Hand-over after the visit to the pool-care brand

The customer sells to owners of private pools and wants a cordless robotic pool cleaner: the owner drops it in, it rolls about the floor by itself and vacuums up leaves and sand. We would make it for them under their name, 30,000 a year. It sits in the middle of their range, so cost counts, but returns for leaks would cost them more.

What they ask for:
- Floors up to 80 m² on one charge, slopes to 10 degrees, water 2 m deep, IP68.
- 100 minutes of running at about 0.27 m/s, drawing 87 litres of water a minute.
- It keeps sand down to 0.2 mm, and holds 0.5 kg of wet leaves and sand.
- Carton and shelf allow 420 x 320 x 200 mm with everything that sticks out. No more than 4 kg dry.
- Their service shops handle 11.1 V lithium packs, so it must be one of those. The rating plate allows 45 W of motors.
- Recharged within 4 hours from their present 15 V, 2 A adapter, which has a keyed two-pin plug with pins 7.6 mm apart.
- People heave it out with 5 litres of water still inside: 85 N on whatever they lift it by. Anything outside that a finger can hook must bear 25 N, and fingers must not reach anything that turns inside.
- Emptied and rinsed with wet hands and no tools. A worn battery must be replaceable in a workshop.
- It lives in chlorinated water and lies in the sun beside the pool. It must not scratch tiles or vinyl liners.

Our side: we are an injection moulder with a hand assembly line. We have no unscrewing cores, and there is no room on the line for adhesives that need time to cure.

**Design reasoning**

The cleaner has to do two things under water, pump and travel, and every shaft that leaves the dry space is a possible leak. So I start by counting shafts.

**Two jets, no driven wheels**

The obvious layout is a pump plus geared wheel motors. At the 4 kg limit, with about 2.75 litres displaced, it would press on the floor with 12 N. At a friction of 0.5 that gives 6 N of traction, so it would work. But it needs the pump's shaft seal, one or two more for the wheels, and gears that live in sand. The pump's water has to leave anyway, and its jet can push. 87 l/min is 1.45 l/s; through a jet of about 1,140 mm² that is 1.27 m/s, and 1.45 kg/s x 1.27 m/s gives 1.8 N. Drag at 0.27 m/s, with 0.04 m² of frontal area and a coefficient of 1, is about 1.5 N. That leaves little for rolling, so the three wheels run free.

The jet must also reverse. One upright pump with a diverter saves a motor, but the diverter needs its own actuator and seal, and the water has to turn a right angle. Reversing a single propeller would blow the dirt back out through the inlets. I take two identical pumps, back to back on one level axis 103 mm above the floor, and run one at a time. Each throws water out of its own end through a flap hinged at the top. The jet lifts that flap, and suction holds the other shut on its seat. No springs and no actuators.

The propeller is 56 mm across with 22 mm of pitch and about 0.9 mm of tip gap. At 2,600 rpm I estimate 0.046 N m with the seal's drag, against the motor's rated 0.06 N m and 0.08 N m peak. Drive is direct, and the motor's two ball bearings carry the shaft. Shaft power is 0.046 x 272 rad/s = 12.5 W. With 5 W lost in the motor, 1 W in its driver and 0.6 W of logic, the pack gives about 19 W. Six 18650 cells at 11.1 V and 4 Ah hold 44 Wh.

If it only ran to and fro it would clean one stripe. Instead of a steering motor, one end of the nose roller's pin lies in a slot. Going tailward the pin stands straight; going noseward it rolls to the other end and stands 6 degrees askew. With 268 mm between roller and wheels the arc is 268 / tan 6° = 2.5 m in radius. A timer and a motion sensor decide when to reverse.

**Dirt stays below, water goes above**

A bag behind the propeller would be simple, but leaves would go through the blades. So the filter lies ahead of the pumps: a flat frame with polyester mesh over a basin of 288 x 195 mm. Two floor slots of 140 x 16 mm feed the basin, their lips 8.5 mm off the pool floor. Light flaps over the slots lift with the flow and fall shut when the cleaner is raised. About 1.3 l/s through 4,480 mm² of slot is 0.29 m/s, well above the speed at which fine sand sinks. The open mesh is about 224 cm², so water crosses it at only 6 cm/s.

The sealed unit hangs through the middle of the filter, with the battery at the bottom, where its weight is useful. A soft foam gasket under the unit's flange, 5 mm thick and squeezed to 3.5 mm, presses on the filter and takes up the mouldings' tolerances.

Two stainless bars low in the tub, 0.15 kg each, make it sink. My piece-by-piece estimate is about 3.05 kg, or 3 N under water. I rate it at 3.1 kg, or 3.4 N, because at 3.4 kg a full cleaner would need 2.0 N to cross a seam on a 10 degree slope, and the jet gives 1.8 N. The bars are cut to length, at 1.8 g a millimetre, once the first mouldings have been weighed under water. Each finished cleaner is weighed dry, and none over 3.1 kg leaves the line.

**Keeping two metres of water out**

Motors, battery and boards share one PC-ABS box: a cup and a housing, with a 3 mm silicone cord in a groove 2.3 mm deep, so squeezed by 23%, and twelve screws. Welding the joint would be cheaper, but then nobody could change the battery. Only the control panel and its light bar are welded, by ultrasound. Each motor shaft leaves through a bought 5 x 15 x 6 mm double-lip seal. Motor screws and water electrodes have O-rings under their collars. At 2 m the pressure is 20 kPa. The button's soft span is only 10 x 18 mm, so water pushes on it with 3.6 N, and the plunger stands 0.4 mm off the switch.

The charging socket sits at the nose, and its lead plugs onto a sealed M8 receptacle, so a corroded socket is changed without opening the box. Diodes keep its pins dead under water. Inside, all leads end in keyed plugs, and those from the housing lie in loops, long enough to connect with it held 80 mm above the cup. A clip keeps the charging lead away from the pump. There are no hoses.

**Lifting it and opening it**

The handle stands at the tail, so the cleaner hangs nose down, and two drain flaps lie there. The 85 N goes through four screws into the shell. The grip stands about 54 mm behind the front edge of the handle's feet, so the rear two screws take most, about 55 N each. From the shell to the tub it passes through two claws at the nose and one latch at the tail. While the cleaner is still level, half the load is on the claws, and each takes 21 N at its tip, 7.6 mm off the middle of its 7.2 x 1.8 mm stem: about 12 MPa, bending and pull together. To empty it, a push of about 10 N on the latch frees the tail, the top swings up and unhooks, and the filter pulls out of two clasps.

A finger pulling the edge of an open outlet flap makes 25 N x 34.4 mm = 860 N mm. Two nibs about 12.75 mm from the hinge stop it with 34 N each, which bends a nib 3 mm thick and 2.6 mm high to about 18 MPa. Pulled at a corner, the thin flap twists and one nib takes nearly all the load: up to about 36 MPa. Four vanes in each nozzle leave gaps of about 10 mm. A small child's finger could enter, but the blades lie about 65 mm behind the vanes.

**Making 30,000 a year**

That volume pays for steel injection moulds for every plastic piece. Shell, tub, handle and wheel hubs are ASA, for the sun; nozzles and shrouds are ABS, since they sit in the shade. Propellers are glass-filled PP. Roller, fork and wheel bushes are acetal, which runs wet on stainless pins. Main walls are about 3 mm with draft, and slides form the side holes. The one machine thread in a moulding, M10 x 1 for the receptacle, is tapped afterwards, because we have no unscrewing cores. Tyres are moulded onto the hubs, the button onto the panel and the filter frame onto its mesh. Scrapers and drain flaps are pressed rubber. Foam is die-cut and self-adhesive, so nothing has to cure. Axles and roller pin are cold headed from 316 wire. Two screws at opposite corners hold each circuit board, whose other corners lie on bosses, and one screw holds each steel bar, whose other end sits on a peg. That makes 52 screws; one in every boss and peg would make 58.

The panel is built first and welded to the housing. Motors, seals, shrouds and propellers follow. Battery, cover and main board go into the cup, the leads are plugged in, and the box is closed and leak-tested before it goes anywhere else. Handle, nozzles, box, socket and latch are fitted to the shell; wheels, roller, weights, flaps and filter to the tub. Then the top hooks in and clicks shut. For a battery, four screws free the box, one the clip of its charging lead, twelve open it, and four more free the battery cover with its board.

**Against the brief**

- Size: met, 378 x 290 mm and about 178 mm high over the handle.
- Mass: met, 3.1 kg at most.
- Pack and motors: met, 11.1 V and 2 x 22 W.
- 100 minutes: met by calculation, 44 Wh / 19 W = 2.3 h; an aged pack is to be tested.
- Recharge: 4 Ah at 1.5 A is 2.7 h plus the final taper; I estimate 3.5 h, to be tested. The socket is keyed and has the plug's 7.6 mm between pins; the rest of its shape is to be tried with their adapter.
- Speed and flow: 0.27 m/s and 87 l/min are estimates, to be tested. About a tenth of the water comes in through vents and seams and does no cleaning, which leaves about 78 l/min off the floor. The customer has yet to be asked whether the 87 is meant there; if so, the pump must move more or the vents and seams let in less.
- 80 m²: 0.27 m/s for 100 minutes with a 140 mm slot sweeps 227 m², nearly three times over. The path is unplanned, so coverage is to be tested.
- 10 degree slope: to be tested; I expect it to climb at a lower speed. Empty, at 3.1 kg, it takes 0.6 N of the estimated 1.8 N. With the 3.1 N of 0.5 kg of sand as well it needs 6.5 N x sin 10° = 1.1 N, and a scraper catching a seam takes 0.4 N more, 1.5 N in all. The 0.3 N left over is little: it is gone if a full filter holds back 8% of the water, or somewhat less, since the wheels' friction isn't counted here. Then a full cleaner stalls at the seam. That stays open: the jet needs more push, say from a propeller with more pitch, for which the motor's rated 0.06 N m leaves room; thrust and running time must then be worked out again. Whether it climbs full, and still sits firmly on the floor, is to be tested before release.
- 0.2 mm sand: the mesh stops it with 0.18 mm pores; the filter's edge, which can lift by 0.2 mm, is to be tested. The basin holds about 1.4 litres, so 0.5 kg must pack to 0.36 kg a litre: wet sand does, loose wet leaves are to be tried.
- 2 m and IP68: to be tested. The two shaft seals are the wearing parts.
- 85 N and 25 N: the claws hold a level lift, with 12 MPa against the 40 MPa or so at which ASA yields. The nibs aren't shown to hold: a corner pull brings them too near that yield, so they must be made higher before release. The grip, the latch, the flap's hinge, the soft drain flaps and scrapers, the nose-down hang and jerks are to be tested.
- Fingers: to be tested with a child's probe.
- Emptying without tools, and a battery change in a workshop: met.
- Sun, chlorine and marks on liners: materials chosen for it, to be tested, above all the acetal in chlorine. The control panel is PC-ABS and its light bar PC; both need UV-stabilised grades.
- Our tooling and line limits: met. Cost: not costed. Driving 52 screws by hand is still the weak spot.

design.py (build123d, millimetres) builds the pieces and their assembly, and ends with product, the parts list, where each made piece names the folder of its shop programs. Its other words: bodies: what moves as one, the first standing still; joins: how the copies of a body hold; joints: a tree, each at 0 in the pose drawn; holds_by: the pair that keeps a setting, or hand, or load; stops: copies that meet at the end of a range; rolls: how it runs on the floor; cables: drawn only; order: each copy with the way it comes from, and how far; show: about six seconds of the product at work; slack: loose by nature, but captive; along: threaded on before the wire is fixed; limbs: a latch, tab or flap that bends as part of its piece; yearly: how many are made in a year; spec: the ratings, loads, sizes and flows of such a product; turn: leaves its place by turning; drives: what moves each axis; tools: tool points with their payload. Part 1 of 3:

FILE: design.py
"""Cordless jet-driven pool-floor cleaner. x runs from nose to tail; the floor is z = 0.

A propeller at each end of a sealed unit draws water through two floor inlets and a flat filter, and throws it out of its own
nozzle. The jet lifts that flap, suction keeps the other shut, and the cleaner rolls away from the jet on three free wheels.
At 2600 rpm a propeller and its seal take 0.046 N m; 87 litres a minute push with 1.8 N, and the cleaner makes 0.27 m/s.
With a clean filter about a tenth of that water comes in through the vents and seams instead.
Under water it weighs just under 3 N. It runs straight toward its tail, and toward its nose on an arc of 2.5 m radius.
"""
import functools
import math

from build123d import *
from build123d.topology import SkipClean


# ---- Mouldings
WALL = 3
DRAFT, RIB_DRAFT = 1.0, 0.6
PILOT = {2.2: 1.75, 2.9: 2.3, 3.5: 2.8}  # holes for thread-forming screws
CLEAR = {2.2: 2.4, 2.9: 3.2, 3.5: 3.8}
BOSS = {2.2: 4.8, 2.9: 6.2, 3.5: 7.0}
RIDGE = 0.3  # of an ultrasonic weld; it melts away, and is drawn still standing

# ---- Skin. A row is a plan: z, nose, tail, half width, fullness (nose, tail), x where it is widest, tilt
FLOOR_Z, SEAM_Z, CREASE_Z, LEDGE_Z = 10, 45, 81, 101
NOSE_X, TAIL_X, HALF_WIDTH, WIDEST_X, FULL = -190, 188, 129, 10, (2.8, 3.5)
SKIRT_DRAFT = 1.5
FLARE, LEDGE_FLARE, FLARE_X = 8, 13.5, (35, 125, 165)  # the fenders stand out: from, most, to
PLATE_Z, PLATE_TILT = 153.6, 3.1
LEDGE_ROW = (LEDGE_Z, -166, 177, 123, (2.95, 3.4), 10, 0)
DOME_ROWS = [(LEDGE_Z, -163, 174, 120, (2.95, 3.4), 10, 0), (121.5, -122, 168, 97, (2.7, 3.0), 20, 1.5), (140, -78, 159, 73, (3.3, 3.1), 28, PLATE_TILT)]
CROWN_ROWS = [(141.5, -72, 156, 67.5, (3.4, 3.3), 31, PLATE_TILT), (145.5, -66.5, 151, 62, (3.6, 3.6), 34, PLATE_TILT),
              (150.3, -61, 143, 55.5, (3.9, 4.1), 36, PLATE_TILT), (PLATE_Z - 0.6, -55.3, 131.8, 48.8, (4.2, 4.8), 38, PLATE_TILT)]
PLATE_ROW = (PLATE_Z, -55, 131.5, 48.5, (4.2, 4.8), 38, PLATE_TILT)
FENDER_ROWS = [(137, [(23, 62), (37, 90), (58, 107), (96, 115.5), (137, 108), (162, 62)]),  # y, then (x, z) from front to back
               (112, [(12, 66), (32, 97), (60, 111), (100, 120), (144, 111), (174, 66)]),
               (58, [(4, 70), (32, 102), (64, 120), (110, 130), (165, 122), (188, 70)])]
MOUTH_X, DUCT_ROOF_Z, DUCT_RAKE = 183, 125.5, 0.8  # the tail's duct is the nose's turned round
DUCT_ROWS = [(MOUTH_X, [(47.5, 70), (46, 86), (44.7, 102), (43.6, 116), (41, 128), (31, 138.5), (14, 142.5)]),  # x, then (y, z)
             (81, [(69, 70), (61, 86), (51.5, 102), (44.5, 116), (38, 128), (28.5, 137.5), (13, 141)])]
SCOOP_X, SCOOP_ANGLE, SCOOP_R, DUCT_EDGE_R = 157, 30, 35, 1.2
ARCH = [(32.5, 0), (34.5, 42), (38, 66), (45, 87), (56, 99), (74, 106), (98, 108.5), (119, 107), (136, 101), (147, 91), (152, 72), (153.5, 42), (155, 0)]
HORN = [(2, 44), (16, 46), (27, 51.5), (35, 63), (42.6, 80)]  # the seam sweeps up into the wheel arch
BLENDS = [(6, [(71, 101, 116)]), (1.2, [(93, 129, 117), (157, 85, 109)]),  # radius, and places near its edges: the fender's root and rim,
          (6, [(-78, 0, 144)]), (4, [(NOSE_X, 0, CREASE_Z)])]  # the crown's foot and the crease
WELL_Y = 108
VENTS, VENT_D = [(-49, 0), (-41.5, 33.5), (-8.5, 42), (36.5, 43.5), (86.5, 42.5)], 1.8
RECESS_W, RECESS_X, RECESS_Z = 25, -185.3, 59.5
TONGUE_H, TONGUE_IN, TUB_WALL, SEAM_GAP = 5, 1.7, 3.4, 0.25
WAIST = [(FLOOR_Z, 9), (11, 7.2), (13.5, 6.5), (30, 6), (33, 4.4), (36, 1), (39, -3)]  # z, inset: the tub is drawn in round the nose
FLANK = [(9, 4), (1, 18), (-15, 30), (-36, 39), (-50, 50)]  # where that hollow runs out on each side

# ---- Handle
FOOT_X, FOOT_Z, SEAT_SLOPE = 114, 122, 17
HOOP_HALF, HOOP_H, HOOP_SPLAY, HOOP_R, HOOP_TILT, HOOP_LEAN = 87, 67.5, 20, 19, 20, 38
HOOP_BACK, HOOP_BACK_LEAN = (177.5, 170), 15
BAND, BEAD, BEAD_DEPTH = 4.0, 6.2, 3.5  # the band is thinner behind its front bead
GRIP_RIBS, GRIP_PITCH = 13, 7
PEGS, PEG_DROP = [(128, 82.5), (150, 82.5)], 10

# ---- Control panel
PANEL_X, PANEL_L, PANEL_W, PANEL_R, PANEL_SUNK, PANEL_H, PANEL_WALL, PANEL_GAP = 13.5, 96, 43, 6.5, 1, 10, 2.2, 0.35
BUTTON_X, BUTTON_L, BUTTON_W, BUTTON_TOP, BUTTON_PRESS = -30.5, 18, 26, 3, 5
SKIN, SKIN_STEP, PLUNGER_GAP = 2, 0.6, 0.4  # the button spans only 10 x 18, so that 2 m of water can't press the switch
BAR_X, BAR_L, BAR_W = 16.5, 48, 6
DISPLAY_Z, DISPLAY_L, DISPLAY_W, BOARD_T, SWITCH_H = -10, 74, 34, 1.6, 5
DISPLAY_RESTS = [(x, y) for x in (BUTTON_X, 7) for y in (-13, 13)]
DISPLAY_HOLES = DISPLAY_RESTS[::3]  # two opposite corners take screws; a driver reaches them between the motors
DISPLAY_PLUG_AT = (-2, -7)

# ---- Pumps, along x from the middle
AXIS_Z = 103
MOTOR_D, MOTOR_L, MOTOR_X, MOTOR_PCD, SPIGOT_D, SHAFT_D, SHAFT_FLAT = 36, 42, 67.9, 25, 12, 5, 0.5  # 36 mm motor face
SEAL_D, SEAL_W, SEAL_X, BOSS_X = 15, 6, 71.5, 78.4  # shaft seal 5 x 15 x 6
RING, RING_SEAT, COLLAR_D = (3, 1), (5.5, 0.75), 7.5  # an O-ring 3 x 1 lies under the collar of each screw that passes the wall, and needs no preload
MOTOR_THREAD, MOTOR_PAD = 7, 8
PROP_X, PROP_D, PROP_PITCH, BLADES, BLADE_T, HUB_D, HUB_L, HUB_FLOOR = 96, 56, 22, 4, 1.8, 12.6, 16, 3
THROAT_R, SHROUD_BASE_R, SHROUD_BASE_T, SHROUD_WALL, SHROUD_FROM, SHROUD_TO = 28.8, 19, 2.4, 2.5, 12, 38.3
SHROUD_SCREWS = [(0, -13.5), (0, 13.5)]
NOZZLE_X, JET_W, JET_H, NOZZLE_WALL = 117, 56, 25, 2
VANES, VANE_PITCH, VANE_L, VANE_T = 4, 11.2, 8, 1.6  # they keep fingers from the propeller
EAR_X, EAR_Y, EAR_T = 136, 37, 3

# ---- Outlet flaps
HINGE_X, HINGE_Z, FLAP_W, FLAP_DROP, FLAP_T, FLAP_CORNER, FLAP_OPEN = 179.2, 121.7, 77.2, 34.4, 1.8, 1.5, 75
CURL_R, KNUCKLE_R, KNUCKLE_Y, LUG_R, LUG_W, PIN_D, PIN_L = 3.8, 4, 24, 2, 7, 2, 20
PIN_Y, STAY_Y, STAY_R, STAY_T, NIB_L, NIB_H = 38, 34, 11, 3, 3, 2.6  # the nibs of two stays stop the open flap
WINDOW_X, SILL_Z, SILL_FALL, FLAP_GAP = 174.3, 86.6, 5, 0.5
TRAY_X, TRAY_W, TRAY_T, SEAT_FOOT, SEAT_GAP = 162.5, 75.8, 1.3, 85.5, 0.15  # the nozzle shuts its window off from the suction

# ---- Charging socket
SOCKET_Z, SOCKET_W, SOCKET_H, SOCKET_X, SOCKET_L, SOCKET_PINS = 70, 18, 12.5, -186.5, 19, 7.6
SOCKET_WALL, SOCKET_KEY, SOCKET_SLOT = 1.2, (2.6, 2.4), (2, 4)  # the key lets the plug in one way only
SOCKET_SCREWS, SOCKET_EAR_Z, SOCKET_EAR_T = [(-178.5, y) for y in (-18, 18)], 68, 2

# ---- Sealed unit
UNIT_L, UNIT_W, UNIT_R, UNIT_WALL, TUNNEL_W = 144, 84, 9, 3, 48
CUP_Z, JOINT_Z, SHOULDER_Z, TUNNEL_Z, TOWER_Z = 17, 65.5, 84, 127, 126
FLANGE_L, FLANGE_W, FLANGE_R, FLANGE_T, CUP_FLANGE_T = 176, 119, 14, 3.6, 4.4
CORD_D, GROOVE_W, GROOVE_H, GROOVE_OUT = 3, 3.7, 2.3, 0.4
GASKET_W, GASKET_T, GASKET_FITTED = 5, 5, 3.5  # soft foam between the cup's flange and the filter
LID_Y = 48.5
LID_SCREWS = [(x, y) for x in (-60, -20, 20, 60) for y in (-LID_Y, LID_Y)] + [(x, y) for x in (-78.5, 78.5) for y in (-25, 25)]
BLEEDS, BLEED_D = [(0, -50), (0, 50)], 2.5  # they let the air out of the tub's shaft
DOWELS = [(-80, -46), (80, 42)]
TOWERS, TOWER_D, TOWER_FLOOR = [(x, y) for x in (-36, 36) for y in (-50, 50)], 11.4, 3
TOWER_PILOT_Z = (149, 147.2)  # the shell's pilots over the front and the rear towers end 2 mm or more under the sloping crown's skin
PORT_AT, PORT_BOSS_D, PORT_BOSS, PORT_D, PORT_THREAD, PORT_HEX = (-22, -33), 15, 9, 10, 8, (13, 4)  # M10 x 1 for the receptacle of the charging lead
PORT_RING, PORT_SEAT_D = (10, 1), 12.6  # its O-ring
COUPLING_D, COUPLING_L, LEAD_PLUG_D, LEAD_PLUG_L = 8, 7, 10, 28  # M8 connector, IEC 61076-2-104
CABLE_D, CLAMP_AT, CLAMP_Z, CLAMP_REACH, STRAP = 3.4, (-62, -33), 93.5, 7.5, 0.8  # a clamp keeps the charging lead out of the pump
ELECTRODES, ELECTRODE_BOSS, TERMINAL_T, TERMINAL_L, BARREL_D = [(-9, 33), (9, 33)], 2, 0.7, 11, 3
PACK_L, PACK_W, PACK_H, PAD_T, PAD_FITTED = 112, 68, 19, 3, 2  # six 18650 cells side by side
COVER_SCREWS, COVER_T = [(x, y) for x in (-62.5, 62.5) for y in (-29, 29)], 2.5
BOARD_L, BOARD_W, BOARD_R, BOARD_Z = 90, 64, 3, 53
BOARD_RESTS = [(x, y) for x in (-40, 40) for y in (-27, 27)]
BOARD_HOLES = BOARD_RESTS[::3]  # two opposite corners take screws
PLUG_PITCH, PLUG_H = 2.5, 9.8  # JST XH
PLUG_AT = {"battery": (-39, 0), "nose motor": (-12, 13), "tail motor": (12, 13), "display": (10, -26), "charge": (-8, -27), "water": (0, 27)}
LEAD_X, LOOP_X, LOOP_Z = -51, 63, 74  # the leads from the housing lie in loops, and are plugged in with it held 80 over the cup

# ---- Inside of the tub
BASIN_L, BASIN_W, BASIN_R, BASIN_Z = 288, 195, 45, 54  # the filter fits either way round
SHAFT_L, SHAFT_W, SHAFT_R, CATCH_Z, CATCH = 153, 93, 10, 39, 1.2  # the open shaft that takes the sealed unit, and its ledge
MESH_T, FRAME_LIP, FRAME_RIM, FRAME_BAR, FRAME_BARS, FRAME_LAND = 0.3, 6, 8, 6, (-75, 0, 75), 3
CLASP_W, CLASP_T, CLASP_BARB, CLASP_WINDOW = 16, 1.6, 1, 2.4  # two clasps keep the filter on the tub, and let go at a pull of 10 N
INLET_X, INLET_L, INLET_W, INLET_Z, INLET_LIP, INLET_WALL = 114, 140, 16, 24, 1.5, 2
VALVE_X, VALVE_R, VALVE_L, VALVE_HEEL, VALVE_OPEN = 127.8, 2, 25, 7, 60  # the inlet flaps open toward the middle of the basin
JAW_Y, JAW_W, JAW_R, JAW_MOUTH, BAY_L, BAY_W = 60, 8, 3.5, 3.4, 6.4, 8.6  # two jaws of each flap snap over rods of the tub
SCRAPER_X, SCRAPER_L, SCRAPER_T, SCRAPER_GAP, SCRAPER_FOOT = 94, 160, 0.8, 0.5, (5, 1)  # the blade folds back under 0.4 N
SCRAPER_HOOKS, HOOK_W, HOOK_T = (-66, -24, 24, 66), 8, 2
DRAIN_AT, DRAIN_L, DRAIN_W, DRAIN_T, DRAIN_STUDS = (-156, 45), 23, 40, 1.2, [(7, -12), (7, 12)]  # lowest when the cleaner hangs by its handle
DRAIN_SLOT, DRAIN_SLOTS = (5, 8), [(-7, y) for y in (-11, 0, 11)]
WEIGHT_AT, WEIGHT_SIZE, WEIGHT_HOLES, WEIGHT_BORE = (-22, 106.5), (90, 15, 15), (-30, 30), 7.2  # the cleaner displaces 2.75 litres, and must sink
SIDE_RIBS, END_RIBS, RIB_GAP = (-60, 12), 62, 0.2

# ---- Closure. The top hooks in at the nose and swings down; a push of 10 N on the latch at the tail frees it, with the cleaner on its wheels
LATCH_W, LATCH_T, LATCH_FOOT, LATCH_FILLET, LATCH_PLAY = 24, 2.5, 3.5, 1.5, 0.4
LATCH_ROOT_X, LATCH_KNEE_X, KEY_X, KEY_Z = 180.5, 177.3, 181.2, (15, 29)  # the root stands over the key, so that the tub's weight doesn't draw it off
REST_X, REST_Z, REST_W = 178.9, (30, 31.5), 4  # a nib of the leg lies on the tub's wall
KEY_TRAVEL, KEY_STOP_Y, KEY_STOP_Z = 5.2, 7, 24  # two ribs stop the key while the leg is under 20 MPa
BAIL_X, BAIL_Z, BAIL_Y, BAIL_T, BAIL_EAR, SWING_OPEN = (-187.4, -182.6), (45.4, 48.9), 13.5, 2.5, 3, 8
CLAW_X, CLAW_Z, CLAW_Y, CLAW_T = (-186.2, -175), (49.3, 54.5), 6.5, 1.8

# ---- Wheels
WHEEL_X, WHEEL_R, WHEEL_Y, WHEEL_W = 98, 51, 112, 30
RIM_R, RIM_SEAT_R, RIM_LIP, HUB_WALL, POCKETS, POCKET_R, CHANNEL_W, RIB_T = 47.3, 46.4, 1.7, 2.2, 6, 27, 9, 1.7
WEB_Z, DISH, GROOVES, TREAD, NOTCH = 17, (23, 33), 30, 1.2, (5.6, 6)  # each groove opens into a notch at the shoulders
TOOTH_R, TOOTH_W, TOOTH_FALL = 27.5, (8.5, 6), 1.5  # the collar round the cap points a tooth into each channel
CAP_R, CAP_Z, CAP_EDGE, CAP_TOP, CAP_BEAD, CAP_SLOT = 20.3, 21.2, 29.6, 32.8, 0.5, (25, 2.2)
AXLE_D, AXLE_SEAT_D, AXLE_BOSS_Y, BUSH_D, BUSH_Z, BUSH_L, BUSH_FLANGE = 8, 7, 119, 12, 7.3, 15.7, 1.5
BUSH_BARB, BUSH_SLIT = 0.5, (1.4, 12.5)
AXLE_HEAD, AXLE_TIP, CLIP_D, CLIP_GROOVE = (7, 2), 2.7, 6, 0.75  # groove for a DIN 6799 clip
ROLLER_X, ROLLER_R, ROLLER_W = -170, 10, 18
ROLLER_PIN, ROLLER_PIN_HEAD, ROLLER_CLIP_D, ROLLER_CLIP_GROOVE, ROLLER_PIN_TIP = 4, (3.5, 1.4), 3.2, 0.65, 1.5  # groove for a DIN 6799 clip
FORK_GAP, FORK_LEG, FORK_EYE, EYE_D, END_PLAY, STEER = 9.6, 3, 5, 4.4, 0.45, 6
STEM_D, STEM_H, DOWEL_Y, POCKET_X, POCKET_L, POCKET_Z = 7, 10, -9.5, -168, 26, 25
NOTCH_W, NOTCH_H = 41, 2.5


def tan(angle):
    return math.tan(math.radians(angle))


def sin(angle):
    return math.sin(math.radians(angle))


def cos(angle):
    return math.cos(math.radians(angle))


def up(z):
    return Plane.XY.offset(z)


def down(z):
    """A sketch plane at height z that extrudes downward; its y is turned round."""
    return Plane((0, 0, z), x_dir=(1, 0, 0), z_dir=(0, 0, -1))


def tilted(x, z, angle):
    """A plane through (x, z) that falls toward the tail."""
    return Plane((x, 0, z), x_dir=(cos(angle), 0, -sin(angle)), z_dir=(sin(angle), 0, cos(angle)))


def both_sides(spots):
    return sorted({(x, side * y) for x, y in spots for side in (-1, 1)})


SIDES = (-1, 1)
ON = (Align.CENTER, Align.CENTER, Align.MIN)
SEAT = tilted(FOOT_X, FOOT_Z, SEAT_SLOPE)
PANEL = tilted(PANEL_X, PLATE_Z - PANEL_X * tan(PLATE_TILT), PLATE_TILT)
FLANGE_Z = JOINT_Z - CUP_FLANGE_T
FILTER_Z, FILTER_TOP = BASIN_Z + MESH_T, FLANGE_Z - GASKET_FITTED
FRAME_T, CLASP_Z = FILTER_TOP - FILTER_Z, CATCH_Z - FILTER_Z
PACK_Z = CUP_Z + UNIT_WALL + PAD_FITTED
COVER_Z = PACK_Z + PACK_H + PAD_FITTED
CLASP_Y = SHAFT_W / 2 - CATCH - 0.2
VALVE_Z, BAYS = INLET_Z + VALVE_R, both_sides([(end * VALVE_X, JAW_Y) for end in SIDES])
LEAD_PLUG_Z = SHOULDER_Z + PORT_BOSS + PORT_HEX[1] + 1
LATCH_SCREWS = [(-x, y) for x, y in SOCKET_SCREWS]
LATCH_ROOT_Z, KEY_TOP, KEY_FOOT = SOCKET_EAR_Z - LATCH_FOOT, KEY_Z[1] - LATCH_PLAY, KEY_Z[0] + LATCH_PLAY
BAIL_TOP = SOCKET_EAR_Z - SOCKET_EAR_T
CLIP_Y = WELL_Y - WALL - 0.1
JOURNAL_L = WHEEL_Y + BUSH_Z + BUSH_L + 0.3 - AXLE_BOSS_Y
SHAFT_OUT = PROP_X + HUB_L - HUB_FLOOR - MOTOR_X
PANEL_UNDER, PANEL_FOOT = -PANEL_SUNK - PANEL_WALL, -PANEL_SUNK - PANEL_H
SPAN_L, SPAN_W = BUTTON_L - 4 * SKIN, BUTTON_W - 4 * SKIN
PIVOT_Y = FORK_GAP + FORK_LEG / 2
SWING = 2 * PIVOT_Y * tan(STEER)
ROLLER_PIN_L = 2 * (FORK_GAP + FORK_LEG + END_PLAY)


def peg_z(x):
    return FOOT_Z - (x - FOOT_X) * tan(SEAT_SLOPE) - PEG_DROP


# ---- Features that are used over and over, each added to the part being built
def posts(spots, d, tip, root, mode=Mode.ADD, draft=RIB_DRAFT):
    """Upright round posts, d across at the height tip, which widen toward root."""
    wide = d / 2 + abs(root - tip) * tan(draft)
    with Locations(*[(x, y, min(tip, root)) for x, y in spots]):
        Cone(*((d / 2, wide) if tip < root else (wide, d / 2)), abs(root - tip), align=ON, mode=mode)


def holes(spots, d, z0, z1, mode=Mode.SUBTRACT):
    with Locations(*[(x, y, min(z0, z1)) for x, y in spots]):
        Cylinder(d / 2, abs(z1 - z0), align=ON, mode=mode)


def pilots(spots, screw, mouth, floor, mode=Mode.SUBTRACT):
    """Drafted holes for thread-forming screws, with a lead-in."""
    posts(spots, PILOT[screw] + 0.1 - 2 * abs(mouth - floor) * tan(RIB_DRAFT), floor, mouth, mode)
    posts(spots, PILOT[screw], mouth + math.copysign(0.4, floor - mouth), mouth, mode, 40)


def ribs(spots, length, width, tip, root, mode=Mode.ADD, draft=RIB_DRAFT):
    """Upright ribs or slots, length (x) by width (y) at the height tip, which widen toward root."""
    grow = 2 * abs(root - tip) * tan(draft)
    ends = lambda x, y: [Wire.make_rect(length + g, width + g, Plane((x, y, z))) for z, g in ((tip, 0), (root, grow))]
    add([Solid.make_loft(ends(x, y), ruled=True) for x, y in spots], mode=mode)


def weld_ridge(plane, length, width, radius):
    """A ridge that stands on plane, along a rounded rectangle."""
    with BuildSketch(plane) as band:
        for grow, mode in ((RIDGE, Mode.ADD), (-RIDGE, Mode.SUBTRACT)):
            RectangleRounded(length + 2 * grow, width + 2 * grow, radius + grow, mode=mode)
    add(extrude(band.sketch, RIDGE, taper=30, mode=Mode.PRIVATE))


def turned(profile, mode=Mode.ADD):
    """An outline of (radius, z), revolved about z."""
    add(Solid.revolve(Face(Wire.make_polygon([(r, 0, z) for r, z in profile])), 360, Axis.Z), mode=mode)


# ---- The sculpted bodies
def plan(z, nose, tail, half, full, widest, tilt, inset=0.0, drop=0.0):
    points = []
    for angle in range(0, 360, 10):
        c, s = cos(angle), sin(angle)
        n, reach = (full[1], tail - widest) if c > 0 else (full[0], widest - nose)
        r = (abs(c) ** n + abs(s) ** n) ** (-1 / n)
        x = widest + (reach - inset) * r * c
        points.append(Vector(x, (half - inset) * r * s, z - drop - x * tan(tilt)))
    return points


def flared(row, inset, flare, drop=0.0):
    """A plan that stands out at the fenders."""
    start, most, end = FLARE_X
    share = lambda x: sin(90 * max(min((x - start) / (most - start), (end - x) / (end - most)), 0)) ** 1.5
    return [p + Vector(0, math.copysign(flare * share(q.X), p.Y), 0) for p, q in zip(plan(*row, inset, drop), plan(*row))]


def rim(z, inset):
    """The plan of the seam."""
    return flared((z, NOSE_X, TAIL_X, HALF_WIDTH, FULL, WIDEST_X, 0), inset, FLARE)


def hoop(points):
    return Wire([Edge.make_spline(points, periodic=True, parameters=list(range(len(points) + 1)))])


def bow(points, floor):
    """A curve through points in an upright plane, closed down to the height floor."""
    feet = [(*p[:2], floor) for p in (points[-1], points[0])]
    return Wire([Edge.make_spline(points, parameters=list(range(len(points)))), *Wire.make_polygon([points[-1], *feet, points[0]], close=False).edges()])


def inward(points, depth):
    """An arch of points, moved toward its inside."""
    near = [(points[max(k - 1, 0)], points[min(k + 1, len(points) - 1)]) for k in range(len(points))]
    return [(u + depth * (b[1] - a[1]) / math.dist(a, b), v - depth * (b[0] - a[0]) / math.dist(a, b)) for (u, v), (a, b) in zip(points, near)]


def stack(*runs):
    """One solid from lofts that stand on each other, with a crease or a flat ledge where they meet."""
    flanks = [f for run in runs for f in Solid.make_loft(run).faces() if f.geom_type != GeomType.PLANE]
    ledges = [Face(a[-1], [b[0]]) for a, b in zip(runs, runs[1:]) if a[-1] is not b[0]]
    return Solid(Shell([*flanks, *ledges, Face(runs[0][0]), Face(runs[-1][-1])])).fix()


def skirt(inset, z0, z1):
    return Solid.make_loft([hoop(rim(z, inset + (z - SEAM_Z) * tan(SKIRT_DRAFT))) for z in (z0, z1)])


def chamfer_cone(depth):
    """The sloping band from the crease to the ledge, run on both ways; it stands up straighter at the fenders."""
    inset, drop = 0.75 * depth, 0.8 * depth
    crease, ledge = rim(CREASE_Z - drop, inset + (CREASE_Z - SEAM_Z) * tan(SKIRT_DRAFT)), flared(LEDGE_ROW, inset, LEDGE_FLARE, drop)
    eaves, top = (hoop([a + (b - a) * share for a, b in zip(crease, ledge)]) for share in (-0.6, 2.8))
    return stack([hoop(rim(10, -25)), eaves], [eaves, top])


def dome(depth):
    """What stands on the ledge: flank, crown and top plate."""
    sunk = dict(inset=0.65 * depth, drop=0.9 * depth)
    flank, crown, plate = ([hoop(plan(*row, **sunk)) for row in rows] for rows in (DOME_ROWS, CROWN_ROWS, [PLATE_ROW]))
    return stack(flank, [flank[-1], *crown], [crown[-1], *plate])


def fender(depth, side):
    hump = Solid.make_loft([bow([(x, side * y, z) for x, z in inward(row, depth)], 50) for y, row in FENDER_ROWS])
    return hump.split(SEAT.offset(-depth), Keep.BOTTOM)


def duct(depth, end):
    mouth = lambda z: MOUTH_X - depth + (DUCT_ROOF_Z - z) * tan(DUCT_RAKE)
    sections = []
    for x, row in DUCT_ROWS:
        arch = [(end * (mouth(z) if x == MOUTH_X else x), y, z) for y, z in inward([(-y, z) for y, z in row] + row[::-1], depth)]
        sections.append(Wire([Edge.make_spline(arch, parameters=list(range(len(arch)))), Edge.make_line(arch[-1], arch[0])]))
    knee, roof = SCOOP_X - depth * tan(SCOOP_ANGLE / 2), DUCT_ROOF_Z - depth
    with BuildPart() as body:
        add(Solid.make_loft(sections))
        with BuildSketch(Plane.XZ) as scoop:
            Polygon(*[(end * x, z) for x, z in [(200, roof), (knee, roof), (knee - 40, roof + 40 * tan(SCOOP_ANGLE)), (200, 170)]][::-end], align=None)
            fillet([v for v in scoop.vertices() if abs(abs(v.X) - knee) < 0.01], SCOOP_R + depth)
        extrude(amount=80, both=True, mode=Mode.SUBTRACT)
        if not depth:
            fillet(body.faces().sort_by(Axis.X)[::-end][0].edges().sort_by(Axis.Z)[1:], DUCT_EDGE_R)
    return body.part


def sculpted(make):
    """The lofted faces of a sculpted piece are left unmerged."""
    @functools.wraps(make)
    def piece():
        with SkipClean():
            return make()
    return piece


def hull(depth, z0):
    """The shell as one solid from the height z0 up, depth under its skin."""
    with BuildPart() as body:
        Box(500, 400, LEDGE_Z - 0.9 * depth, align=ON)
        add([fender(depth, side) for side in SIDES])
        add(chamfer_cone(depth), mode=Mode.INTERSECT)
        add(dome(depth))
        add([duct(depth, end) for end in SIDES])
        add(skirt(depth, z0, 170), mode=Mode.INTERSECT)
    return body.part


def skin():
    """The outside of the shell, with its blends."""
    body = hull(0, SEAM_Z).solid()
    for radius, places in BLENDS:
        body = body.fillet(radius, [body.edges().sort_by_distance((x, at, z))[0] for x, y, z in places for at in sorted({-y, y})])
    return body


def wheel_well(grow, side, y):
    """The room of a wheel, outward from y; its arch and back wall have draft."""
    arch = lambda reach: inward(ARCH, (HALF_WIDTH - reach) * tan(RIB_DRAFT) - grow)
    wall = Plane((0, side * (y - grow), WHEEL_R), z_dir=(0, side * cos(RIB_DRAFT), -sin(RIB_DRAFT)))
    return Solid.make_loft([bow([(x, side * reach, z) for x, z in arch(reach)], -5) for reach in (90, 150)], ruled=True).split(wall, Keep.TOP)


def horn(grow, side):
    edge = [*inward(HORN, -grow)[:-1], (HORN[-1][0] + 2 * grow, HORN[-1][1] + 7 * grow)]
    return Solid.make_loft([bow([(x, side * y, z) for x, z in edge], SEAM_Z - 5) for y in (112, 142)], ruled=True)


def bowl(depth, thick, z1):
    """The tub as one solid up to z1, depth under its skin and thick under its upper band."""
    rows = [hoop(rim(z + depth * (1 if z < 20 else 0.5), inset + depth)) for z, inset in WAIST]
    with BuildPart() as body:
        add(stack(rows[:3], rows[2:4], rows[3:], [rows[-1], hoop(rim(z1 + 5, -5))]))
        for side in SIDES:
            edge = [(x + depth, side * (HALF_WIDTH + 2), z + depth) for x, z in FLANK]
            back = [(70, edge[0][1], edge[-1][2] + 10), (70, edge[0][1], edge[0][2])]
            flank = Wire([Edge.make_spline(edge), *Wire.make_polygon([edge[-1], (edge[-1][0], *back[0][1:]), *back, edge[0]], close=False).edges()])
            add(Solid.extrude(Face(flank), (-14, -side * 24, -12)))
        add(Solid.make_loft([hoop(rim(z, thick + (SEAM_Z - z) * tan(DRAFT))) for z in (FLOOR_Z + depth, z1)]), mode=Mode.INTERSECT)
    return body.part


def window(end):
    """The opening of a flap, through the end wall and the front of the roof; the sill falls inward, so that the nozzle slides in."""
    sill = MOUTH_X - 0.5
    with BuildPart() as body:
        with BuildSketch(Plane.XZ):
            outline = [(200, SILL_Z), (200, 170), (WINDOW_X, 170), (WINDOW_X, SILL_Z - SILL_FALL), (sill - SILL_FALL, SILL_Z - SILL_FALL), (sill, SILL_Z)]
            Polygon(*[(end * x, z) for x, z in outline][::end], align=None)
        extrude(amount=50, both=True)
        ribs([(0, 0)], 500, FLAP_W + 2 * FLAP_GAP - 2 * (HINGE_Z - 80) * tan(DRAFT), 80, 170, Mode.INTERSECT, DRAFT)
        fillet([edge for edge in body.edges() if edge.center().Z < SILL_Z + 1 and abs(edge.center().Y) > 1], FLAP_CORNER + FLAP_GAP)
    return body.part


def socket_hole():
    with BuildPart() as body:
        with BuildSketch(Plane((RECESS_X + WALL + 1, 0, SOCKET_Z), x_dir=(0, 1, 0), z_dir=(-1, 0, 0))):
            RectangleRounded(SOCKET_W + 0.4, SOCKET_H + 0.4, 2)
        extrude(amount=40)
    return body.part


# ---- Shell and handle
@sculpted
def make_shell():
    ears = {end: both_sides([(end * EAR_X, EAR_Y)]) for end in SIDES}
    with BuildPart() as room:  # what stands in the room becomes a boss or rib
        add(hull(WALL, SEAM_Z - 5), clean=False)
        posts(TOWERS, BOSS[3.5], TOWER_Z, 160, Mode.SUBTRACT)
        posts(ears[-1] + ears[1], BOSS[3.5] - 0.5, AXIS_Z + EAR_T, 150, Mode.SUBTRACT)
        ribs(both_sides([(end * EAR_X, EAR_Y + 13) for end in SIDES]), 1.3, 22, AXIS_Z + EAR_T + 3, 150, Mode.SUBTRACT)
        ribs(both_sides([(x, 114) for x in SIDE_RIBS]), 1.1, 44, FILTER_TOP + RIB_GAP, 150, Mode.SUBTRACT)  # they hold the filter down
        ribs(both_sides([(end * (BASIN_L / 2 + 19), END_RIBS) for end in SIDES]), 60, 1.1, FILTER_TOP + RIB_GAP, 150, Mode.SUBTRACT)
        for x, y in PEGS:
            posts(both_sides([(x, y)]), BOSS[3.5] + 3.8, peg_z(x) - WALL, 135, Mode.SUBTRACT)
        ribs([(RECESS_X + WALL - 5, 0)], 10, RECESS_W + 2 * WALL, RECESS_Z - WALL, 95, Mode.SUBTRACT)
        posts(SOCKET_SCREWS + LATCH_SCREWS, BOSS[2.9], SOCKET_EAR_Z, 90, Mode.SUBTRACT)
        ribs([(x + math.copysign(7, x), y) for x, y in SOCKET_SCREWS + LATCH_SCREWS], 10, 1.5, SOCKET_EAR_Z, 90, Mode.SUBTRACT)
    with BuildPart() as shell:
        add(skin(), clean=False)
        add(room.part, mode=Mode.SUBTRACT)
        add(skirt(TONGUE_IN - SEAM_GAP, SEAM_Z - 3, SEAM_Z + TONGUE_H + SEAM_GAP), mode=Mode.SUBTRACT)
        add([wheel_well(0, side, WELL_Y - 8) for side in SIDES], mode=Mode.SUBTRACT)
        add([horn(SEAM_GAP, side) for side in SIDES], mode=Mode.SUBTRACT)
        add([window(end) for end in SIDES], mode=Mode.SUBTRACT)
        with BuildSketch(down(165)):
            with Locations((PANEL_X, 0)):
                RectangleRounded(PANEL_L + 2 * PANEL_GAP + 0.2, PANEL_W + 2 * PANEL_GAP, PANEL_R + PANEL_GAP)
        extrude(amount=25, taper=DRAFT, mode=Mode.SUBTRACT)
        holes(both_sides(VENTS), VENT_D, 140, 165)
        with BuildSketch(Plane((NOSE_X - 1, 0, RECESS_Z + 20), x_dir=(0, 1, 0), z_dir=(1, 0, 0))):
            RectangleRounded(RECESS_W + 1, 41, 2.5)
        extrude(amount=RECESS_X - NOSE_X + 1, taper=5, mode=Mode.SUBTRACT)
        add(socket_hole(), mode=Mode.SUBTRACT)
        for end, floor in zip(SIDES, TOWER_PILOT_Z):
            pilots([(x, y) for x, y in TOWERS if end * x > 0], 3.5, TOWER_Z, floor)
        pilots(ears[-1], 3.5, AXIS_Z + EAR_T, 125.5)
        pilots(ears[1], 3.5, AXIS_Z + EAR_T, 138.5)
        pilots(SOCKET_SCREWS + LATCH_SCREWS, 2.9, SOCKET_EAR_Z, 79)
        for x, y in PEGS:
            posts(both_sides([(x, y)]), BOSS[3.5] + 0.2, peg_z(x), 135, Mode.SUBTRACT)
            holes(both_sides([(x, y)]), CLEAR[3.5], peg_z(x) - WALL - 1, peg_z(x))
    return shell.part


HOOP = Plane((FOOT_X, 0, FOOT_Z), x_dir=(0, 1, 0), z_dir=(cos(HOOP_TILT), 0, -sin(HOOP_TILT)))
HOOP_FRONT = Plane((FOOT_X, 0, FOOT_Z), z_dir=(cos(HOOP_LEAN), 0, -sin(HOOP_LEAN)))


def arch_block(depth, length=90):
    """The handle's arch filled in, depth under its outer face."""
    half, top = HOOP_HALF - depth / cos(HOOP_SPLAY), HOOP_H - depth
    with BuildPart() as body:
        with BuildSketch(HOOP.offset(-20)) as face:
            foot, head = half + 40 * tan(HOOP_SPLAY), half - top * tan(HOOP_SPLAY)
            Polygon((-foot, -40), (foot, -40), (head, top), (-head, top), align=None)
            fillet(face.vertices().group_by(Axis.Y)[-1], HOOP_R - depth)
        extrude(amount=length + 20)
    return body.part


@sculpted
def make_handle():
    with BuildPart() as opening:
        add(arch_block(BAND).split(HOOP_FRONT.offset(BEAD_DEPTH), Keep.TOP))
        add(arch_block(BEAD))
    with BuildPart() as grip:
        ribs([(170, (k - (GRIP_RIBS - 1) / 2) * GRIP_PITCH) for k in range(GRIP_RIBS)], 60, 1.4, 150, 185, draft=DRAFT)
        add(arch_block(BEAD - 0.4), mode=Mode.SUBTRACT)
    with BuildPart() as handle:
        add(arch_block(0))
        split(bisect_by=HOOP_FRONT, keep=Keep.TOP)
        front = handle.faces().filter_by(HOOP_FRONT)[0]
        fillet(front.edges().sort_by(Axis.Z)[1:], 2)
        add(opening.part - grip.part, mode=Mode.SUBTRACT)
        split(bisect_by=Plane((HOOP_BACK[0], 0, HOOP_BACK[1]), z_dir=(cos(HOOP_BACK_LEAN), 0, -sin(HOOP_BACK_LEAN))), keep=Keep.BOTTOM)
        split(bisect_by=SEAT, keep=Keep.TOP)
        add(dome(-0.2), mode=Mode.SUBTRACT)
        for x, y in PEGS:
            with BuildPart(mode=Mode.PRIVATE) as pegs:
                posts(both_sides([(x, y)]), BOSS[3.5], peg_z(x), peg_z(x) + 40)
                add(arch_block(0.3).split(HOOP_FRONT.offset(2.2), Keep.TOP), mode=Mode.INTERSECT)
            add(pegs.part)
            pilots(both_sides([(x, y)]), 3.5, peg_z(x), peg_z(x) + 14)
    return handle.part


# ---- Tub and what lies in it
def basin_outline(grow):
    with BuildSketch() as outline:
        RectangleRounded(BASIN_L + 2 * grow, BASIN_W + 2 * grow, BASIN_R + grow)
    return outline.sketch


def valve_stop(end):
    """The rib on which the heel of an open inlet flap comes to lie."""
    under = lambda s: (VALVE_X - s * cos(VALVE_OPEN) - VALVE_R * sin(VALVE_OPEN), VALVE_Z + s * sin(VALVE_OPEN) - VALVE_R * cos(VALVE_OPEN))
    (x0, z0), (x1, z1), wall = under(-VALVE_HEEL - 1), under(-2), INLET_X + (INLET_W + INLET_WALL) / 2
    with BuildPart() as body:
        with BuildSketch(Plane.XZ):
            Polygon(*[(end * x, z) for x, z in [(x0 + 0.3, FLOOR_Z + 1), (wall, FLOOR_Z + 1), (wall, z1), (x1, z1), (x0, z0)]][::-end], align=None)
        extrude(amount=3, both=True)
        ribs([(0, 0)], 300, 1.8, INLET_Z, FLOOR_Z, Mode.INTERSECT)
    return body.part


def valve_rod():
    """The rod for one jaw of an inlet flap, between two cheeks; it is the y axis."""
    with BuildPart() as body:
        with BuildSketch(Plane.XZ):
            Circle(BAY_L / 2)
            Rectangle(BAY_L, VALVE_R + 0.5, align=(Align.CENTER, Align.MAX))
        extrude(amount=BAY_W / 2 + INLET_WALL - 0.1, both=True)
        Box(2 * BAY_L, BAY_W, 2 * BAY_L, mode=Mode.SUBTRACT)
        Cylinder(VALVE_R, BAY_W, rotation=(90, 0, 0))
    return body.part


def claws():
    """Two ribs behind the nose, whose tips reach over the nose catch."""
    (tip, back), (under, top), throat, root = CLAW_X, CLAW_Z, BAIL_X[1] + LATCH_PLAY, POCKET_Z + 1
    with BuildPart() as body:
        with BuildSketch(Plane.XZ):
            Polygon((back + 0.3, root), (back, top), (throat - 1, top), (tip, under + 1.5), (tip, under), (throat, under - 0.05), (throat, SEAM_Z),
                    (NOSE_X + 2, SEAM_Z), (NOSE_X + 2, 38), (throat, 32), (throat, root), align=None)
        extrude(amount=BAIL_Y, both=True)
        ribs(both_sides([(tip, CLAW_Y)]), 40, CLAW_T, top, root, Mode.INTERSECT)
    return body.part


def key_hole():
    """The opening in the tub's tail for the key of the latch."""
    with BuildPart() as body:
        with BuildSketch(Plane((KEY_X - LATCH_T - 1, 0, sum(KEY_Z) / 2), x_dir=(0, 1, 0), z_dir=(1, 0, 0))):
            RectangleRounded(LATCH_W + 2 * LATCH_PLAY, KEY_Z[1] - KEY_Z[0], LATCH_PLAY)
        extrude(amount=40, taper=-RIB_DRAFT)
    return body.part


@sculpted
def make_tub():
    inside = FLOOR_Z + WALL
    inlets, stem = [(end * INLET_X, 0) for end in SIDES], [(ROLLER_X, 0)]
    pegs = both_sides([(WEIGHT_AT[0] + x, WEIGHT_AT[1]) for x in WEIGHT_HOLES])
    with BuildPart() as room:
        add(bowl(WALL, TUB_WALL, 125), clean=False)
        add([wheel_well(WALL, side, WELL_Y) for side in SIDES], mode=Mode.SUBTRACT)
        with BuildSketch(up(FLOOR_Z)):
            with Locations((POCKET_X - 3.5, 0)):
                RectangleRounded(POCKET_L + 2 * WALL + 7, NOTCH_W + 2 * WALL + 2, 4)
        extrude(amount=POCKET_Z + WALL - FLOOR_Z, taper=DRAFT, mode=Mode.SUBTRACT)
    with BuildPart() as basin:  # the wall that the filter lies on
        extrude(up(FLOOR_Z + 1) * basin_outline(0), BASIN_Z - FLOOR_Z - 1, taper=RIB_DRAFT)
        with BuildSketch(down(BASIN_Z)):
            add(basin_outline(-WALL + 0.3))
        extrude(amount=BASIN_Z - FLOOR_Z, taper=RIB_DRAFT, mode=Mode.SUBTRACT)
    with BuildPart() as liners:  # the liners of the wheel wells are cut from this
        with Locations((WHEEL_X - 3, 0, SEAM_Z)):
            Box(140, 300, 75, align=ON)
        add(skirt(WALL + 2 * SEAM_GAP, SEAM_Z - 1, 125), mode=Mode.INTERSECT)
        add(chamfer_cone(WALL + SEAM_GAP + 0.1), mode=Mode.INTERSECT)
    with BuildPart() as tub:
        add(bowl(0, 0, SEAM_Z), clean=False)
        add(skirt(TONGUE_IN, SEAM_Z - 2, SEAM_Z + TONGUE_H))
        add([skirt(0.1, SEAM_Z, 100) & horn(0, side) for side in SIDES])
        add(liners.part)
        add(room.part, mode=Mode.SUBTRACT)
        add([wheel_well(0, side, WELL_Y) for side in SIDES], mode=Mode.SUBTRACT)
        add(basin.part)

        # The shaft for the sealed unit, with a ledge for the filter's clasps
        with BuildSketch(up(FLOOR_Z + 1)):
            RectangleRounded(SHAFT_L + 2 * WALL + 0.4, SHAFT_W + 2 * WALL + 0.4, SHAFT_R + WALL)
        extrude(amount=BASIN_Z - FLOOR_Z - 1, taper=RIB_DRAFT)
        with BuildSketch(down(BASIN_Z)):
            RectangleRounded(SHAFT_L + 0.3, SHAFT_W + 0.3, SHAFT_R + 0.15)
        extrude(amount=BASIN_Z - CATCH_Z - 5, taper=RIB_DRAFT, mode=Mode.SUBTRACT)
        with BuildSketch(down(CATCH_Z + 5)):
            RectangleRounded(SHAFT_L, SHAFT_W, SHAFT_R)
        extrude(amount=4, taper=math.degrees(math.atan(CATCH / 4)), mode=Mode.SUBTRACT)
        with BuildSketch(up(FLOOR_Z)):
            RectangleRounded(SHAFT_L + 0.8, SHAFT_W + 0.8, SHAFT_R + 0.4)
        extrude(amount=CATCH_Z - FLOOR_Z, taper=RIB_DRAFT, mode=Mode.SUBTRACT)
        with BuildSketch(up(CATCH_Z)):
            RectangleRounded(SHAFT_L - 2 * CATCH, SHAFT_W - 2 * CATCH, SHAFT_R - CATCH)
        extrude(amount=2, mode=Mode.SUBTRACT)

        # Inlets, with rods and stops for their flaps, and slots for the scrapers
        ribs(inlets, INLET_W + 2 * INLET_WALL, INLET_L + 2 * INLET_WALL, INLET_Z, FLOOR_Z + 1)
        ribs(inlets, INLET_W + 2 * INLET_WALL, INLET_L + 2 * INLET_WALL, FLOOR_Z - INLET_LIP, FLOOR_Z, draft=5)
        ribs(BAYS, BAY_L + 2 * INLET_WALL, BAY_W + 2 * INLET_WALL, INLET_Z, FLOOR_Z + 1)
        ribs(inlets, INLET_W, INLET_L, INLET_Z, FLOOR_Z - INLET_LIP, Mode.SUBTRACT)
        ribs(BAYS, BAY_L, BAY_W, INLET_Z, FLOOR_Z, Mode.SUBTRACT)
        with Locations(*[(x, y, VALVE_Z) for x, y in BAYS]):
            add(valve_rod())
        add([valve_stop(end) for end in SIDES])
        ribs([(end * SCRAPER_X, y) for end in SIDES for y in SCRAPER_HOOKS], HOOK_T + 0.2, HOOK_W + 0.2, inside, FLOOR_Z, Mode.SUBTRACT)

        # Claws for the nose catch; hole and stops for the key of the latch
        ribs([(NOSE_X, 0)], 12, 2 * (BAIL_Y + 1), SEAM_Z, SEAM_Z + TONGUE_H + 1, Mode.SUBTRACT, 5)
        add(claws())
        add(key_hole(), mode=Mode.SUBTRACT)
        ribs(both_sides([(KEY_X - LATCH_T - KEY_TRAVEL - 4, KEY_STOP_Y)]), 8, 1.6, KEY_STOP_Z, FLOOR_Z + 1)

        # Drains from the clean room round the basin, and pegs for the trim weights
        x, y = DRAIN_AT
        ribs(both_sides([(x + u, y + v) for u, v in DRAIN_SLOTS]), *DRAIN_SLOT, inside, FLOOR_Z, Mode.SUBTRACT)
        holes(both_sides([(x + u, y + v) for u, v in DRAIN_STUDS]), 3.2, FLOOR_Z, inside)
        posts(pegs, 6.5, inside + WEIGHT_SIZE[2] - 0.2, inside - 1)
        pilots(pegs, 3.5, inside + WEIGHT_SIZE[2] - 0.2, inside)

        # The roller's pocket notches the nose
        with BuildSketch(up(FLOOR_Z)):
            with Locations((POCKET_X, 0)):
                RectangleRounded(POCKET_L, NOTCH_W + 2, 2)
        extrude(amount=POCKET_Z - FLOOR_Z, taper=DRAFT, mode=Mode.SUBTRACT)
        ribs([(POCKET_X - 15, 0)], 20, NOTCH_W, FLOOR_Z + NOTCH_H, FLOOR_Z - 1, Mode.SUBTRACT, 10)
        posts(stem, STEM_D + 5, POCKET_Z + STEM_H + WALL, POCKET_Z + 1)
        posts(stem, STEM_D, POCKET_Z + STEM_H, POCKET_Z, Mode.SUBTRACT)
        holes(stem, CLEAR[3.5], POCKET_Z + STEM_H, POCKET_Z + STEM_H + WALL)
        holes([(ROLLER_X, DOWEL_Y)], 3.2, POCKET_Z, POCKET_Z + WALL)

        for side in SIDES:  # bosses of the stub axles
            with BuildSketch(Plane((WHEEL_X, side * (WELL_Y - 1), WHEEL_R), z_dir=(0, side, 0))):
                Circle(AXLE_SEAT_D / 2 + 3.5)
            extrude(amount=AXLE_BOSS_Y - WELL_Y + 1, taper=DRAFT)
            with BuildSketch(Plane((WHEEL_X, side * (CLIP_Y - 1), WHEEL_R), z_dir=(0, side, 0))):
                Circle((AXLE_SEAT_D - 0.08) / 2)
            extrude(amount=20, mode=Mode.SUBTRACT)
    return tub.part


def clasp_face(z):
    return CLASP_Y - (z - CLASP_Z) * tan(RIB_DRAFT)


def clasp_window(side, low):
    """The opening in the filter's rim over the barb of a clasp, run down to the height low."""
    with BuildPart() as body:
        with BuildSketch(Plane((0, side * (clasp_face(low) + CLASP_WINDOW / 2), low))):
            Rectangle(CLASP_W + 0.2, CLASP_WINDOW)
        extrude(amount=FRAME_T + 1 - low, taper=-RIB_DRAFT)
    return body.part


def make_filter_frame():  # it lies on the mesh at z = 0
    land, root, barb, tip = FLANGE_W / 2 + FRAME_LAND, clasp_face(0), CLASP_Y + CLASP_BARB, CLASP_Z - 4.5
    with BuildSketch() as panes:
        add(basin_outline(-FRAME_RIM))
        RectangleRounded(FLANGE_L + 2 * FRAME_LAND, 2 * land, FLANGE_R + FRAME_LAND, mode=Mode.SUBTRACT)
        with Locations(*[(x, 0) for x in FRAME_BARS]):
            Rectangle(FRAME_BAR, BASIN_W, mode=Mode.SUBTRACT)
        with GridLocations(0, FLANGE_W / 3, 1, 3):
            Rectangle(BASIN_L, FRAME_BAR, mode=Mode.SUBTRACT)
        RectangleRounded(SHAFT_L + 0.6, 2 * (root - CLASP_T), SHAFT_R)
    with BuildPart() as clasp:
        with BuildSketch(Plane.YZ):
            Polygon((root, 0), (root - CLASP_T, 0), (clasp_face(tip) - CLASP_T, tip), (CLASP_Y - 0.5, tip), (barb, CLASP_Z - CLASP_BARB - 0.5),
                    (barb, CLASP_Z - CLASP_BARB), (CLASP_Y, CLASP_Z), align=None)
        extrude(amount=CLASP_W, both=True)
        ribs([(0, CLASP_Y)], CLASP_W - 0.4, 10, tip, 0, Mode.INTERSECT)
    with BuildPart() as frame:
        extrude(up(-FRAME_LIP) * basin_outline(2.1), FRAME_T + FRAME_LIP, taper=DRAFT)
        extrude(up(-FRAME_LIP) * basin_outline(0.1), FRAME_LIP, taper=DRAFT, mode=Mode.SUBTRACT)
        extrude(panes.sketch, FRAME_T, dir=(0, 0, 1), mode=Mode.SUBTRACT)
        with PolarLocations(0, 2):
            add(clasp.part)
        add([clasp_window(side, CLASP_Z) for side in SIDES], mode=Mode.SUBTRACT)
        ribs(both_sides([(0, land - 1.2)]), 30, 1.6, FRAME_T + 14, FRAME_T - 1, draft=DRAFT)  # finger tabs
    return frame.part


def make_filter_mesh():  # polyester with pores of 0.18, drawn as a flat, closed sheet
    with BuildPart() as mesh:
        with BuildSketch(up(-MESH_T)):
            add(basin_outline(-0.3))
            RectangleRounded(SHAFT_L + 3.2, SHAFT_W + 1, SHAFT_R + 0.5, mode=Mode.SUBTRACT)
            RectangleRounded(CLASP_W + 4, SHAFT_W + 4, 1, mode=Mode.SUBTRACT)
        extrude(amount=MESH_T)
    return mesh.part


def make_filter_gasket():
    with BuildPart() as gasket:
        with BuildSketch():
            RectangleRounded(FLANGE_L - 0.4, FLANGE_W - 0.4, FLANGE_R)
            offset(amount=-GASKET_W, mode=Mode.SUBTRACT)
        extrude(amount=GASKET_T)
    return gasket.part


def jaw_bore():
    """What a rod takes of a jaw, with the mouth that it snaps through."""
    with BuildSketch() as bore:
        Circle(VALVE_R + 0.1)
        half = [(JAW_MOUTH / 2, 0), (JAW_MOUTH / 2, -VALVE_R), (JAW_MOUTH / 2 + 0.7, -JAW_R)]
        Polygon(*half[::-1], *[(-x, z) for x, z in half], align=None)
    return bore.sketch

def make_inlet_flap():  # its hinge is the y axis
    root = JAW_R + 0.1
    with BuildPart() as flap:
        with BuildSketch(up(-VALVE_R)):
            with Locations((root, 0)):
                Rectangle(VALVE_L - root, INLET_L + 8, align=(Align.MIN, Align.CENTER))
            with Locations((-VALVE_HEEL, 0)):
                Rectangle(VALVE_HEEL + root, 16, align=(Align.MIN, Align.CENTER))
            with GridLocations(0, 2 * JAW_Y, 1, 2):
                Rectangle(root, JAW_W, align=(Align.MIN, Align.CENTER))
        extrude(amount=VALVE_R)
        with GridLocations(0, 2 * JAW_Y, 1, 2):
            Cylinder(JAW_R, JAW_W, rotation=(90, 0, 0))
        for side in SIDES:
            extrude(Plane.XZ.offset(side * JAW_Y) * jaw_bore(), JAW_W, both=True, mode=Mode.SUBTRACT)
        ribs([(x, 0) for x in (root + 4, VALVE_L - 5)], 1.3, INLET_L - 10, 2, 0, draft=3)
    return flap.part


def make_scraper():  # lies flat; y = 0 meets the tub's floor
    wide, thick = SCRAPER_FOOT
    with BuildPart() as scraper:
        with BuildSketch():
            Rectangle(SCRAPER_L, FLOOR_Z - SCRAPER_GAP, align=(Align.CENTER, Align.MAX))
            with Locations((0, SCRAPER_GAP - FLOOR_Z)):
                with GridLocations(12, 0, 12, 1):
                    SlotOverall(10, 3, rotation=90, mode=Mode.SUBTRACT)
        extrude(amount=SCRAPER_T / 2, both=True)
        Box(SCRAPER_L, thick, wide, align=(Align.CENTER, Align.MAX, Align.CENTER))
        with BuildSketch():
            with Locations(*[(x, 0) for x in SCRAPER_HOOKS]):
                half = [(HOOK_W / 2, 0), (HOOK_W / 2, WALL), (HOOK_W / 2 + 0.8, WALL), (HOOK_W / 2 + 0.8, WALL + 1), (HOOK_W / 2 - 1.5, WALL + 5)]
                Polygon(*half, *[(-x, y) for x, y in half[::-1]], align=None)
        extrude(amount=HOOK_T / 2, both=True)
    return scraper.part


def make_drain_flap():
    with BuildPart() as flap:
        with BuildSketch(down(0)):
            RectangleRounded(DRAIN_L, DRAIN_W, 3)
        extrude(amount=DRAIN_T)
        holes(DRAIN_STUDS, 3.1, 0, WALL, Mode.ADD)
        posts(DRAIN_STUDS, 2.4, WALL + 3.5, WALL, draft=15)
    return flap.part


def make_trim_weight():
    with BuildPart() as weight:
        Box(*WEIGHT_SIZE, align=ON)
        holes([(x, 0) for x in WEIGHT_HOLES], WEIGHT_BORE, 0, WEIGHT_SIZE[2])
    return weight.part


# ---- Sealed unit
def make_housing():
    top, motor_screws = JOINT_Z + FLANGE_T, [(side * MOTOR_PCD / 2, 0) for side in SIDES]
    with BuildPart() as housing:
        with BuildSketch(up(JOINT_Z)):
            RectangleRounded(FLANGE_L, FLANGE_W, FLANGE_R)
        extrude(amount=FLANGE_T, taper=DRAFT)
        with BuildSketch(up(JOINT_Z)):
            RectangleRounded(UNIT_L, UNIT_W, UNIT_R)
        extrude(amount=SHOULDER_Z - JOINT_Z, taper=DRAFT)
        with BuildSketch(up(JOINT_Z)):
            RectangleRounded(UNIT_L, TUNNEL_W + 1, 5)
        extrude(amount=TUNNEL_Z - JOINT_Z, taper=DRAFT)
        with BuildSketch(up(TUNNEL_Z)):
            with Locations((PANEL_X - 0.6, 0)):
                RectangleRounded(PANEL_L + 0.5, PANEL_W + 0.5, PANEL_R + 0.2)
        extrude(amount=25, taper=DRAFT)
        split(bisect_by=PANEL.offset(PANEL_FOOT - RIDGE), keep=Keep.BOTTOM)
        posts(LID_SCREWS, BOSS[2.9], JOINT_Z + 12.5, JOINT_Z + 1)
        posts(TOWERS, TOWER_D, TOWER_Z + 2, JOINT_Z + 1)
        ribs([(x, math.copysign(UNIT_W / 2 + 1.5, y)) for x, y in LID_SCREWS if abs(y) == LID_Y], 1.5, 6, top + 7, top - 1)
        ribs([(x, math.copysign(UNIT_W / 2 + 1, y)) for x, y in TOWERS], 1.6, 6, SHOULDER_Z - 1, top - 1)
        posts([PORT_AT], PORT_BOSS_D, SHOULDER_Z + PORT_BOSS, SHOULDER_Z - 1, draft=DRAFT)
        posts(ELECTRODES, 10, SHOULDER_Z + ELECTRODE_BOSS, SHOULDER_Z - 1, draft=DRAFT)
        posts([CLAMP_AT], BOSS[2.9], CLAMP_Z, SHOULDER_Z - 1)
        posts(DOWELS, 2.8, JOINT_Z - 3, JOINT_Z, draft=2)
        for end in SIDES:
            with BuildSketch(Plane((end * (UNIT_L / 2 - 2), 0, AXIS_Z), x_dir=(0, 1, 0), z_dir=(end, 0, 0))):
                Circle(SEAL_D / 2 + 2.6)
                with GridLocations(MOTOR_PCD, 0, 2, 1):
                    Circle(4.8)
                with Locations(*SHROUD_SCREWS):
                    Circle(4.2)
            extrude(amount=BOSS_X - UNIT_L / 2 + 2, taper=DRAFT)

        with BuildPart(mode=Mode.SUBTRACT):  # the dry room
            with BuildSketch(up(JOINT_Z)):
                RectangleRounded(UNIT_L - 2 * UNIT_WALL, UNIT_W - 2 * UNIT_WALL, UNIT_R - UNIT_WALL)
            extrude(amount=SHOULDER_Z - UNIT_WALL - JOINT_Z, taper=DRAFT)
            with BuildSketch(up(JOINT_Z)):
                RectangleRounded(UNIT_L - 2 * UNIT_WALL, TUNNEL_W + 1 - 2 * UNIT_WALL, 2)
            extrude(amount=TUNNEL_Z - UNIT_WALL - JOINT_Z, taper=DRAFT)
            with BuildSketch(up(TUNNEL_Z - UNIT_WALL)):
                with Locations((PANEL_X - 0.6, 0)):
                    RectangleRounded(PANEL_L - 2 * PANEL_WALL + 0.6, PANEL_W - 2 * PANEL_WALL + 0.6, PANEL_R - PANEL_WALL + 0.3)
            extrude(amount=28, taper=DRAFT)
            with Locations(*[(end * (MOTOR_X + 2), y, AXIS_Z - MOTOR_PAD) for end in SIDES for y, _ in motor_screws]):
                Box(4, 8, MOTOR_PAD + 25, align=ON, mode=Mode.SUBTRACT)  # square seats for the motors
        for end in SIDES:
            face = Plane((end * BOSS_X, 0, AXIS_Z), x_dir=(0, 1, 0), z_dir=(-end, 0, 0))
            with Locations(face):
                holes([(0, 0)], SEAL_D - 0.1, 0, BOSS_X - SEAL_X)
                posts([(0, 0)], SEAL_D - 0.1, 0.6, 0, Mode.SUBTRACT, 25)
                holes([(0, 0)], SPIGOT_D + 0.1, 0, 12)
                pilots(SHROUD_SCREWS, 2.9, 0, 8)
                holes(motor_screws, 3.2, 0, 12)
                holes(motor_screws, RING_SEAT[0], 0, RING_SEAT[1])
        pilots(LID_SCREWS, 2.9, JOINT_Z, JOINT_Z + 10.5)
        holes(BLEEDS, BLEED_D, JOINT_Z, top)
        pilots([CLAMP_AT], 2.9, CLAMP_Z, SHOULDER_Z)
        posts(TOWERS, TOWER_D - 4, TOWER_Z - TOWER_FLOOR, JOINT_Z, Mode.SUBTRACT)
        posts(TOWERS, BOSS[3.5] + 0.3, TOWER_Z, TOWER_Z + 2, Mode.SUBTRACT, 12)
        holes(TOWERS, CLEAR[3.5], TOWER_Z - TOWER_FLOOR, TOWER_Z)
        holes([PORT_AT], PORT_D, SHOULDER_Z - UNIT_WALL, SHOULDER_Z + PORT_BOSS)  # the receptacle's own plug passes here
        holes([PORT_AT], PORT_SEAT_D, SHOULDER_Z + PORT_BOSS - RING_SEAT[1], SHOULDER_Z + PORT_BOSS)
        holes(ELECTRODES, 3.2, SHOULDER_Z - UNIT_WALL, SHOULDER_Z + ELECTRODE_BOSS)
        holes(ELECTRODES, RING_SEAT[0], SHOULDER_Z + ELECTRODE_BOSS - RING_SEAT[1], SHOULDER_Z + ELECTRODE_BOSS)
    return housing.part


def seal_line(grow):
    out = GROOVE_OUT + grow
    with BuildSketch() as line:
        RectangleRounded(UNIT_L + 2 * out, UNIT_W + 2 * out, UNIT_R + out)
    return line.sketch
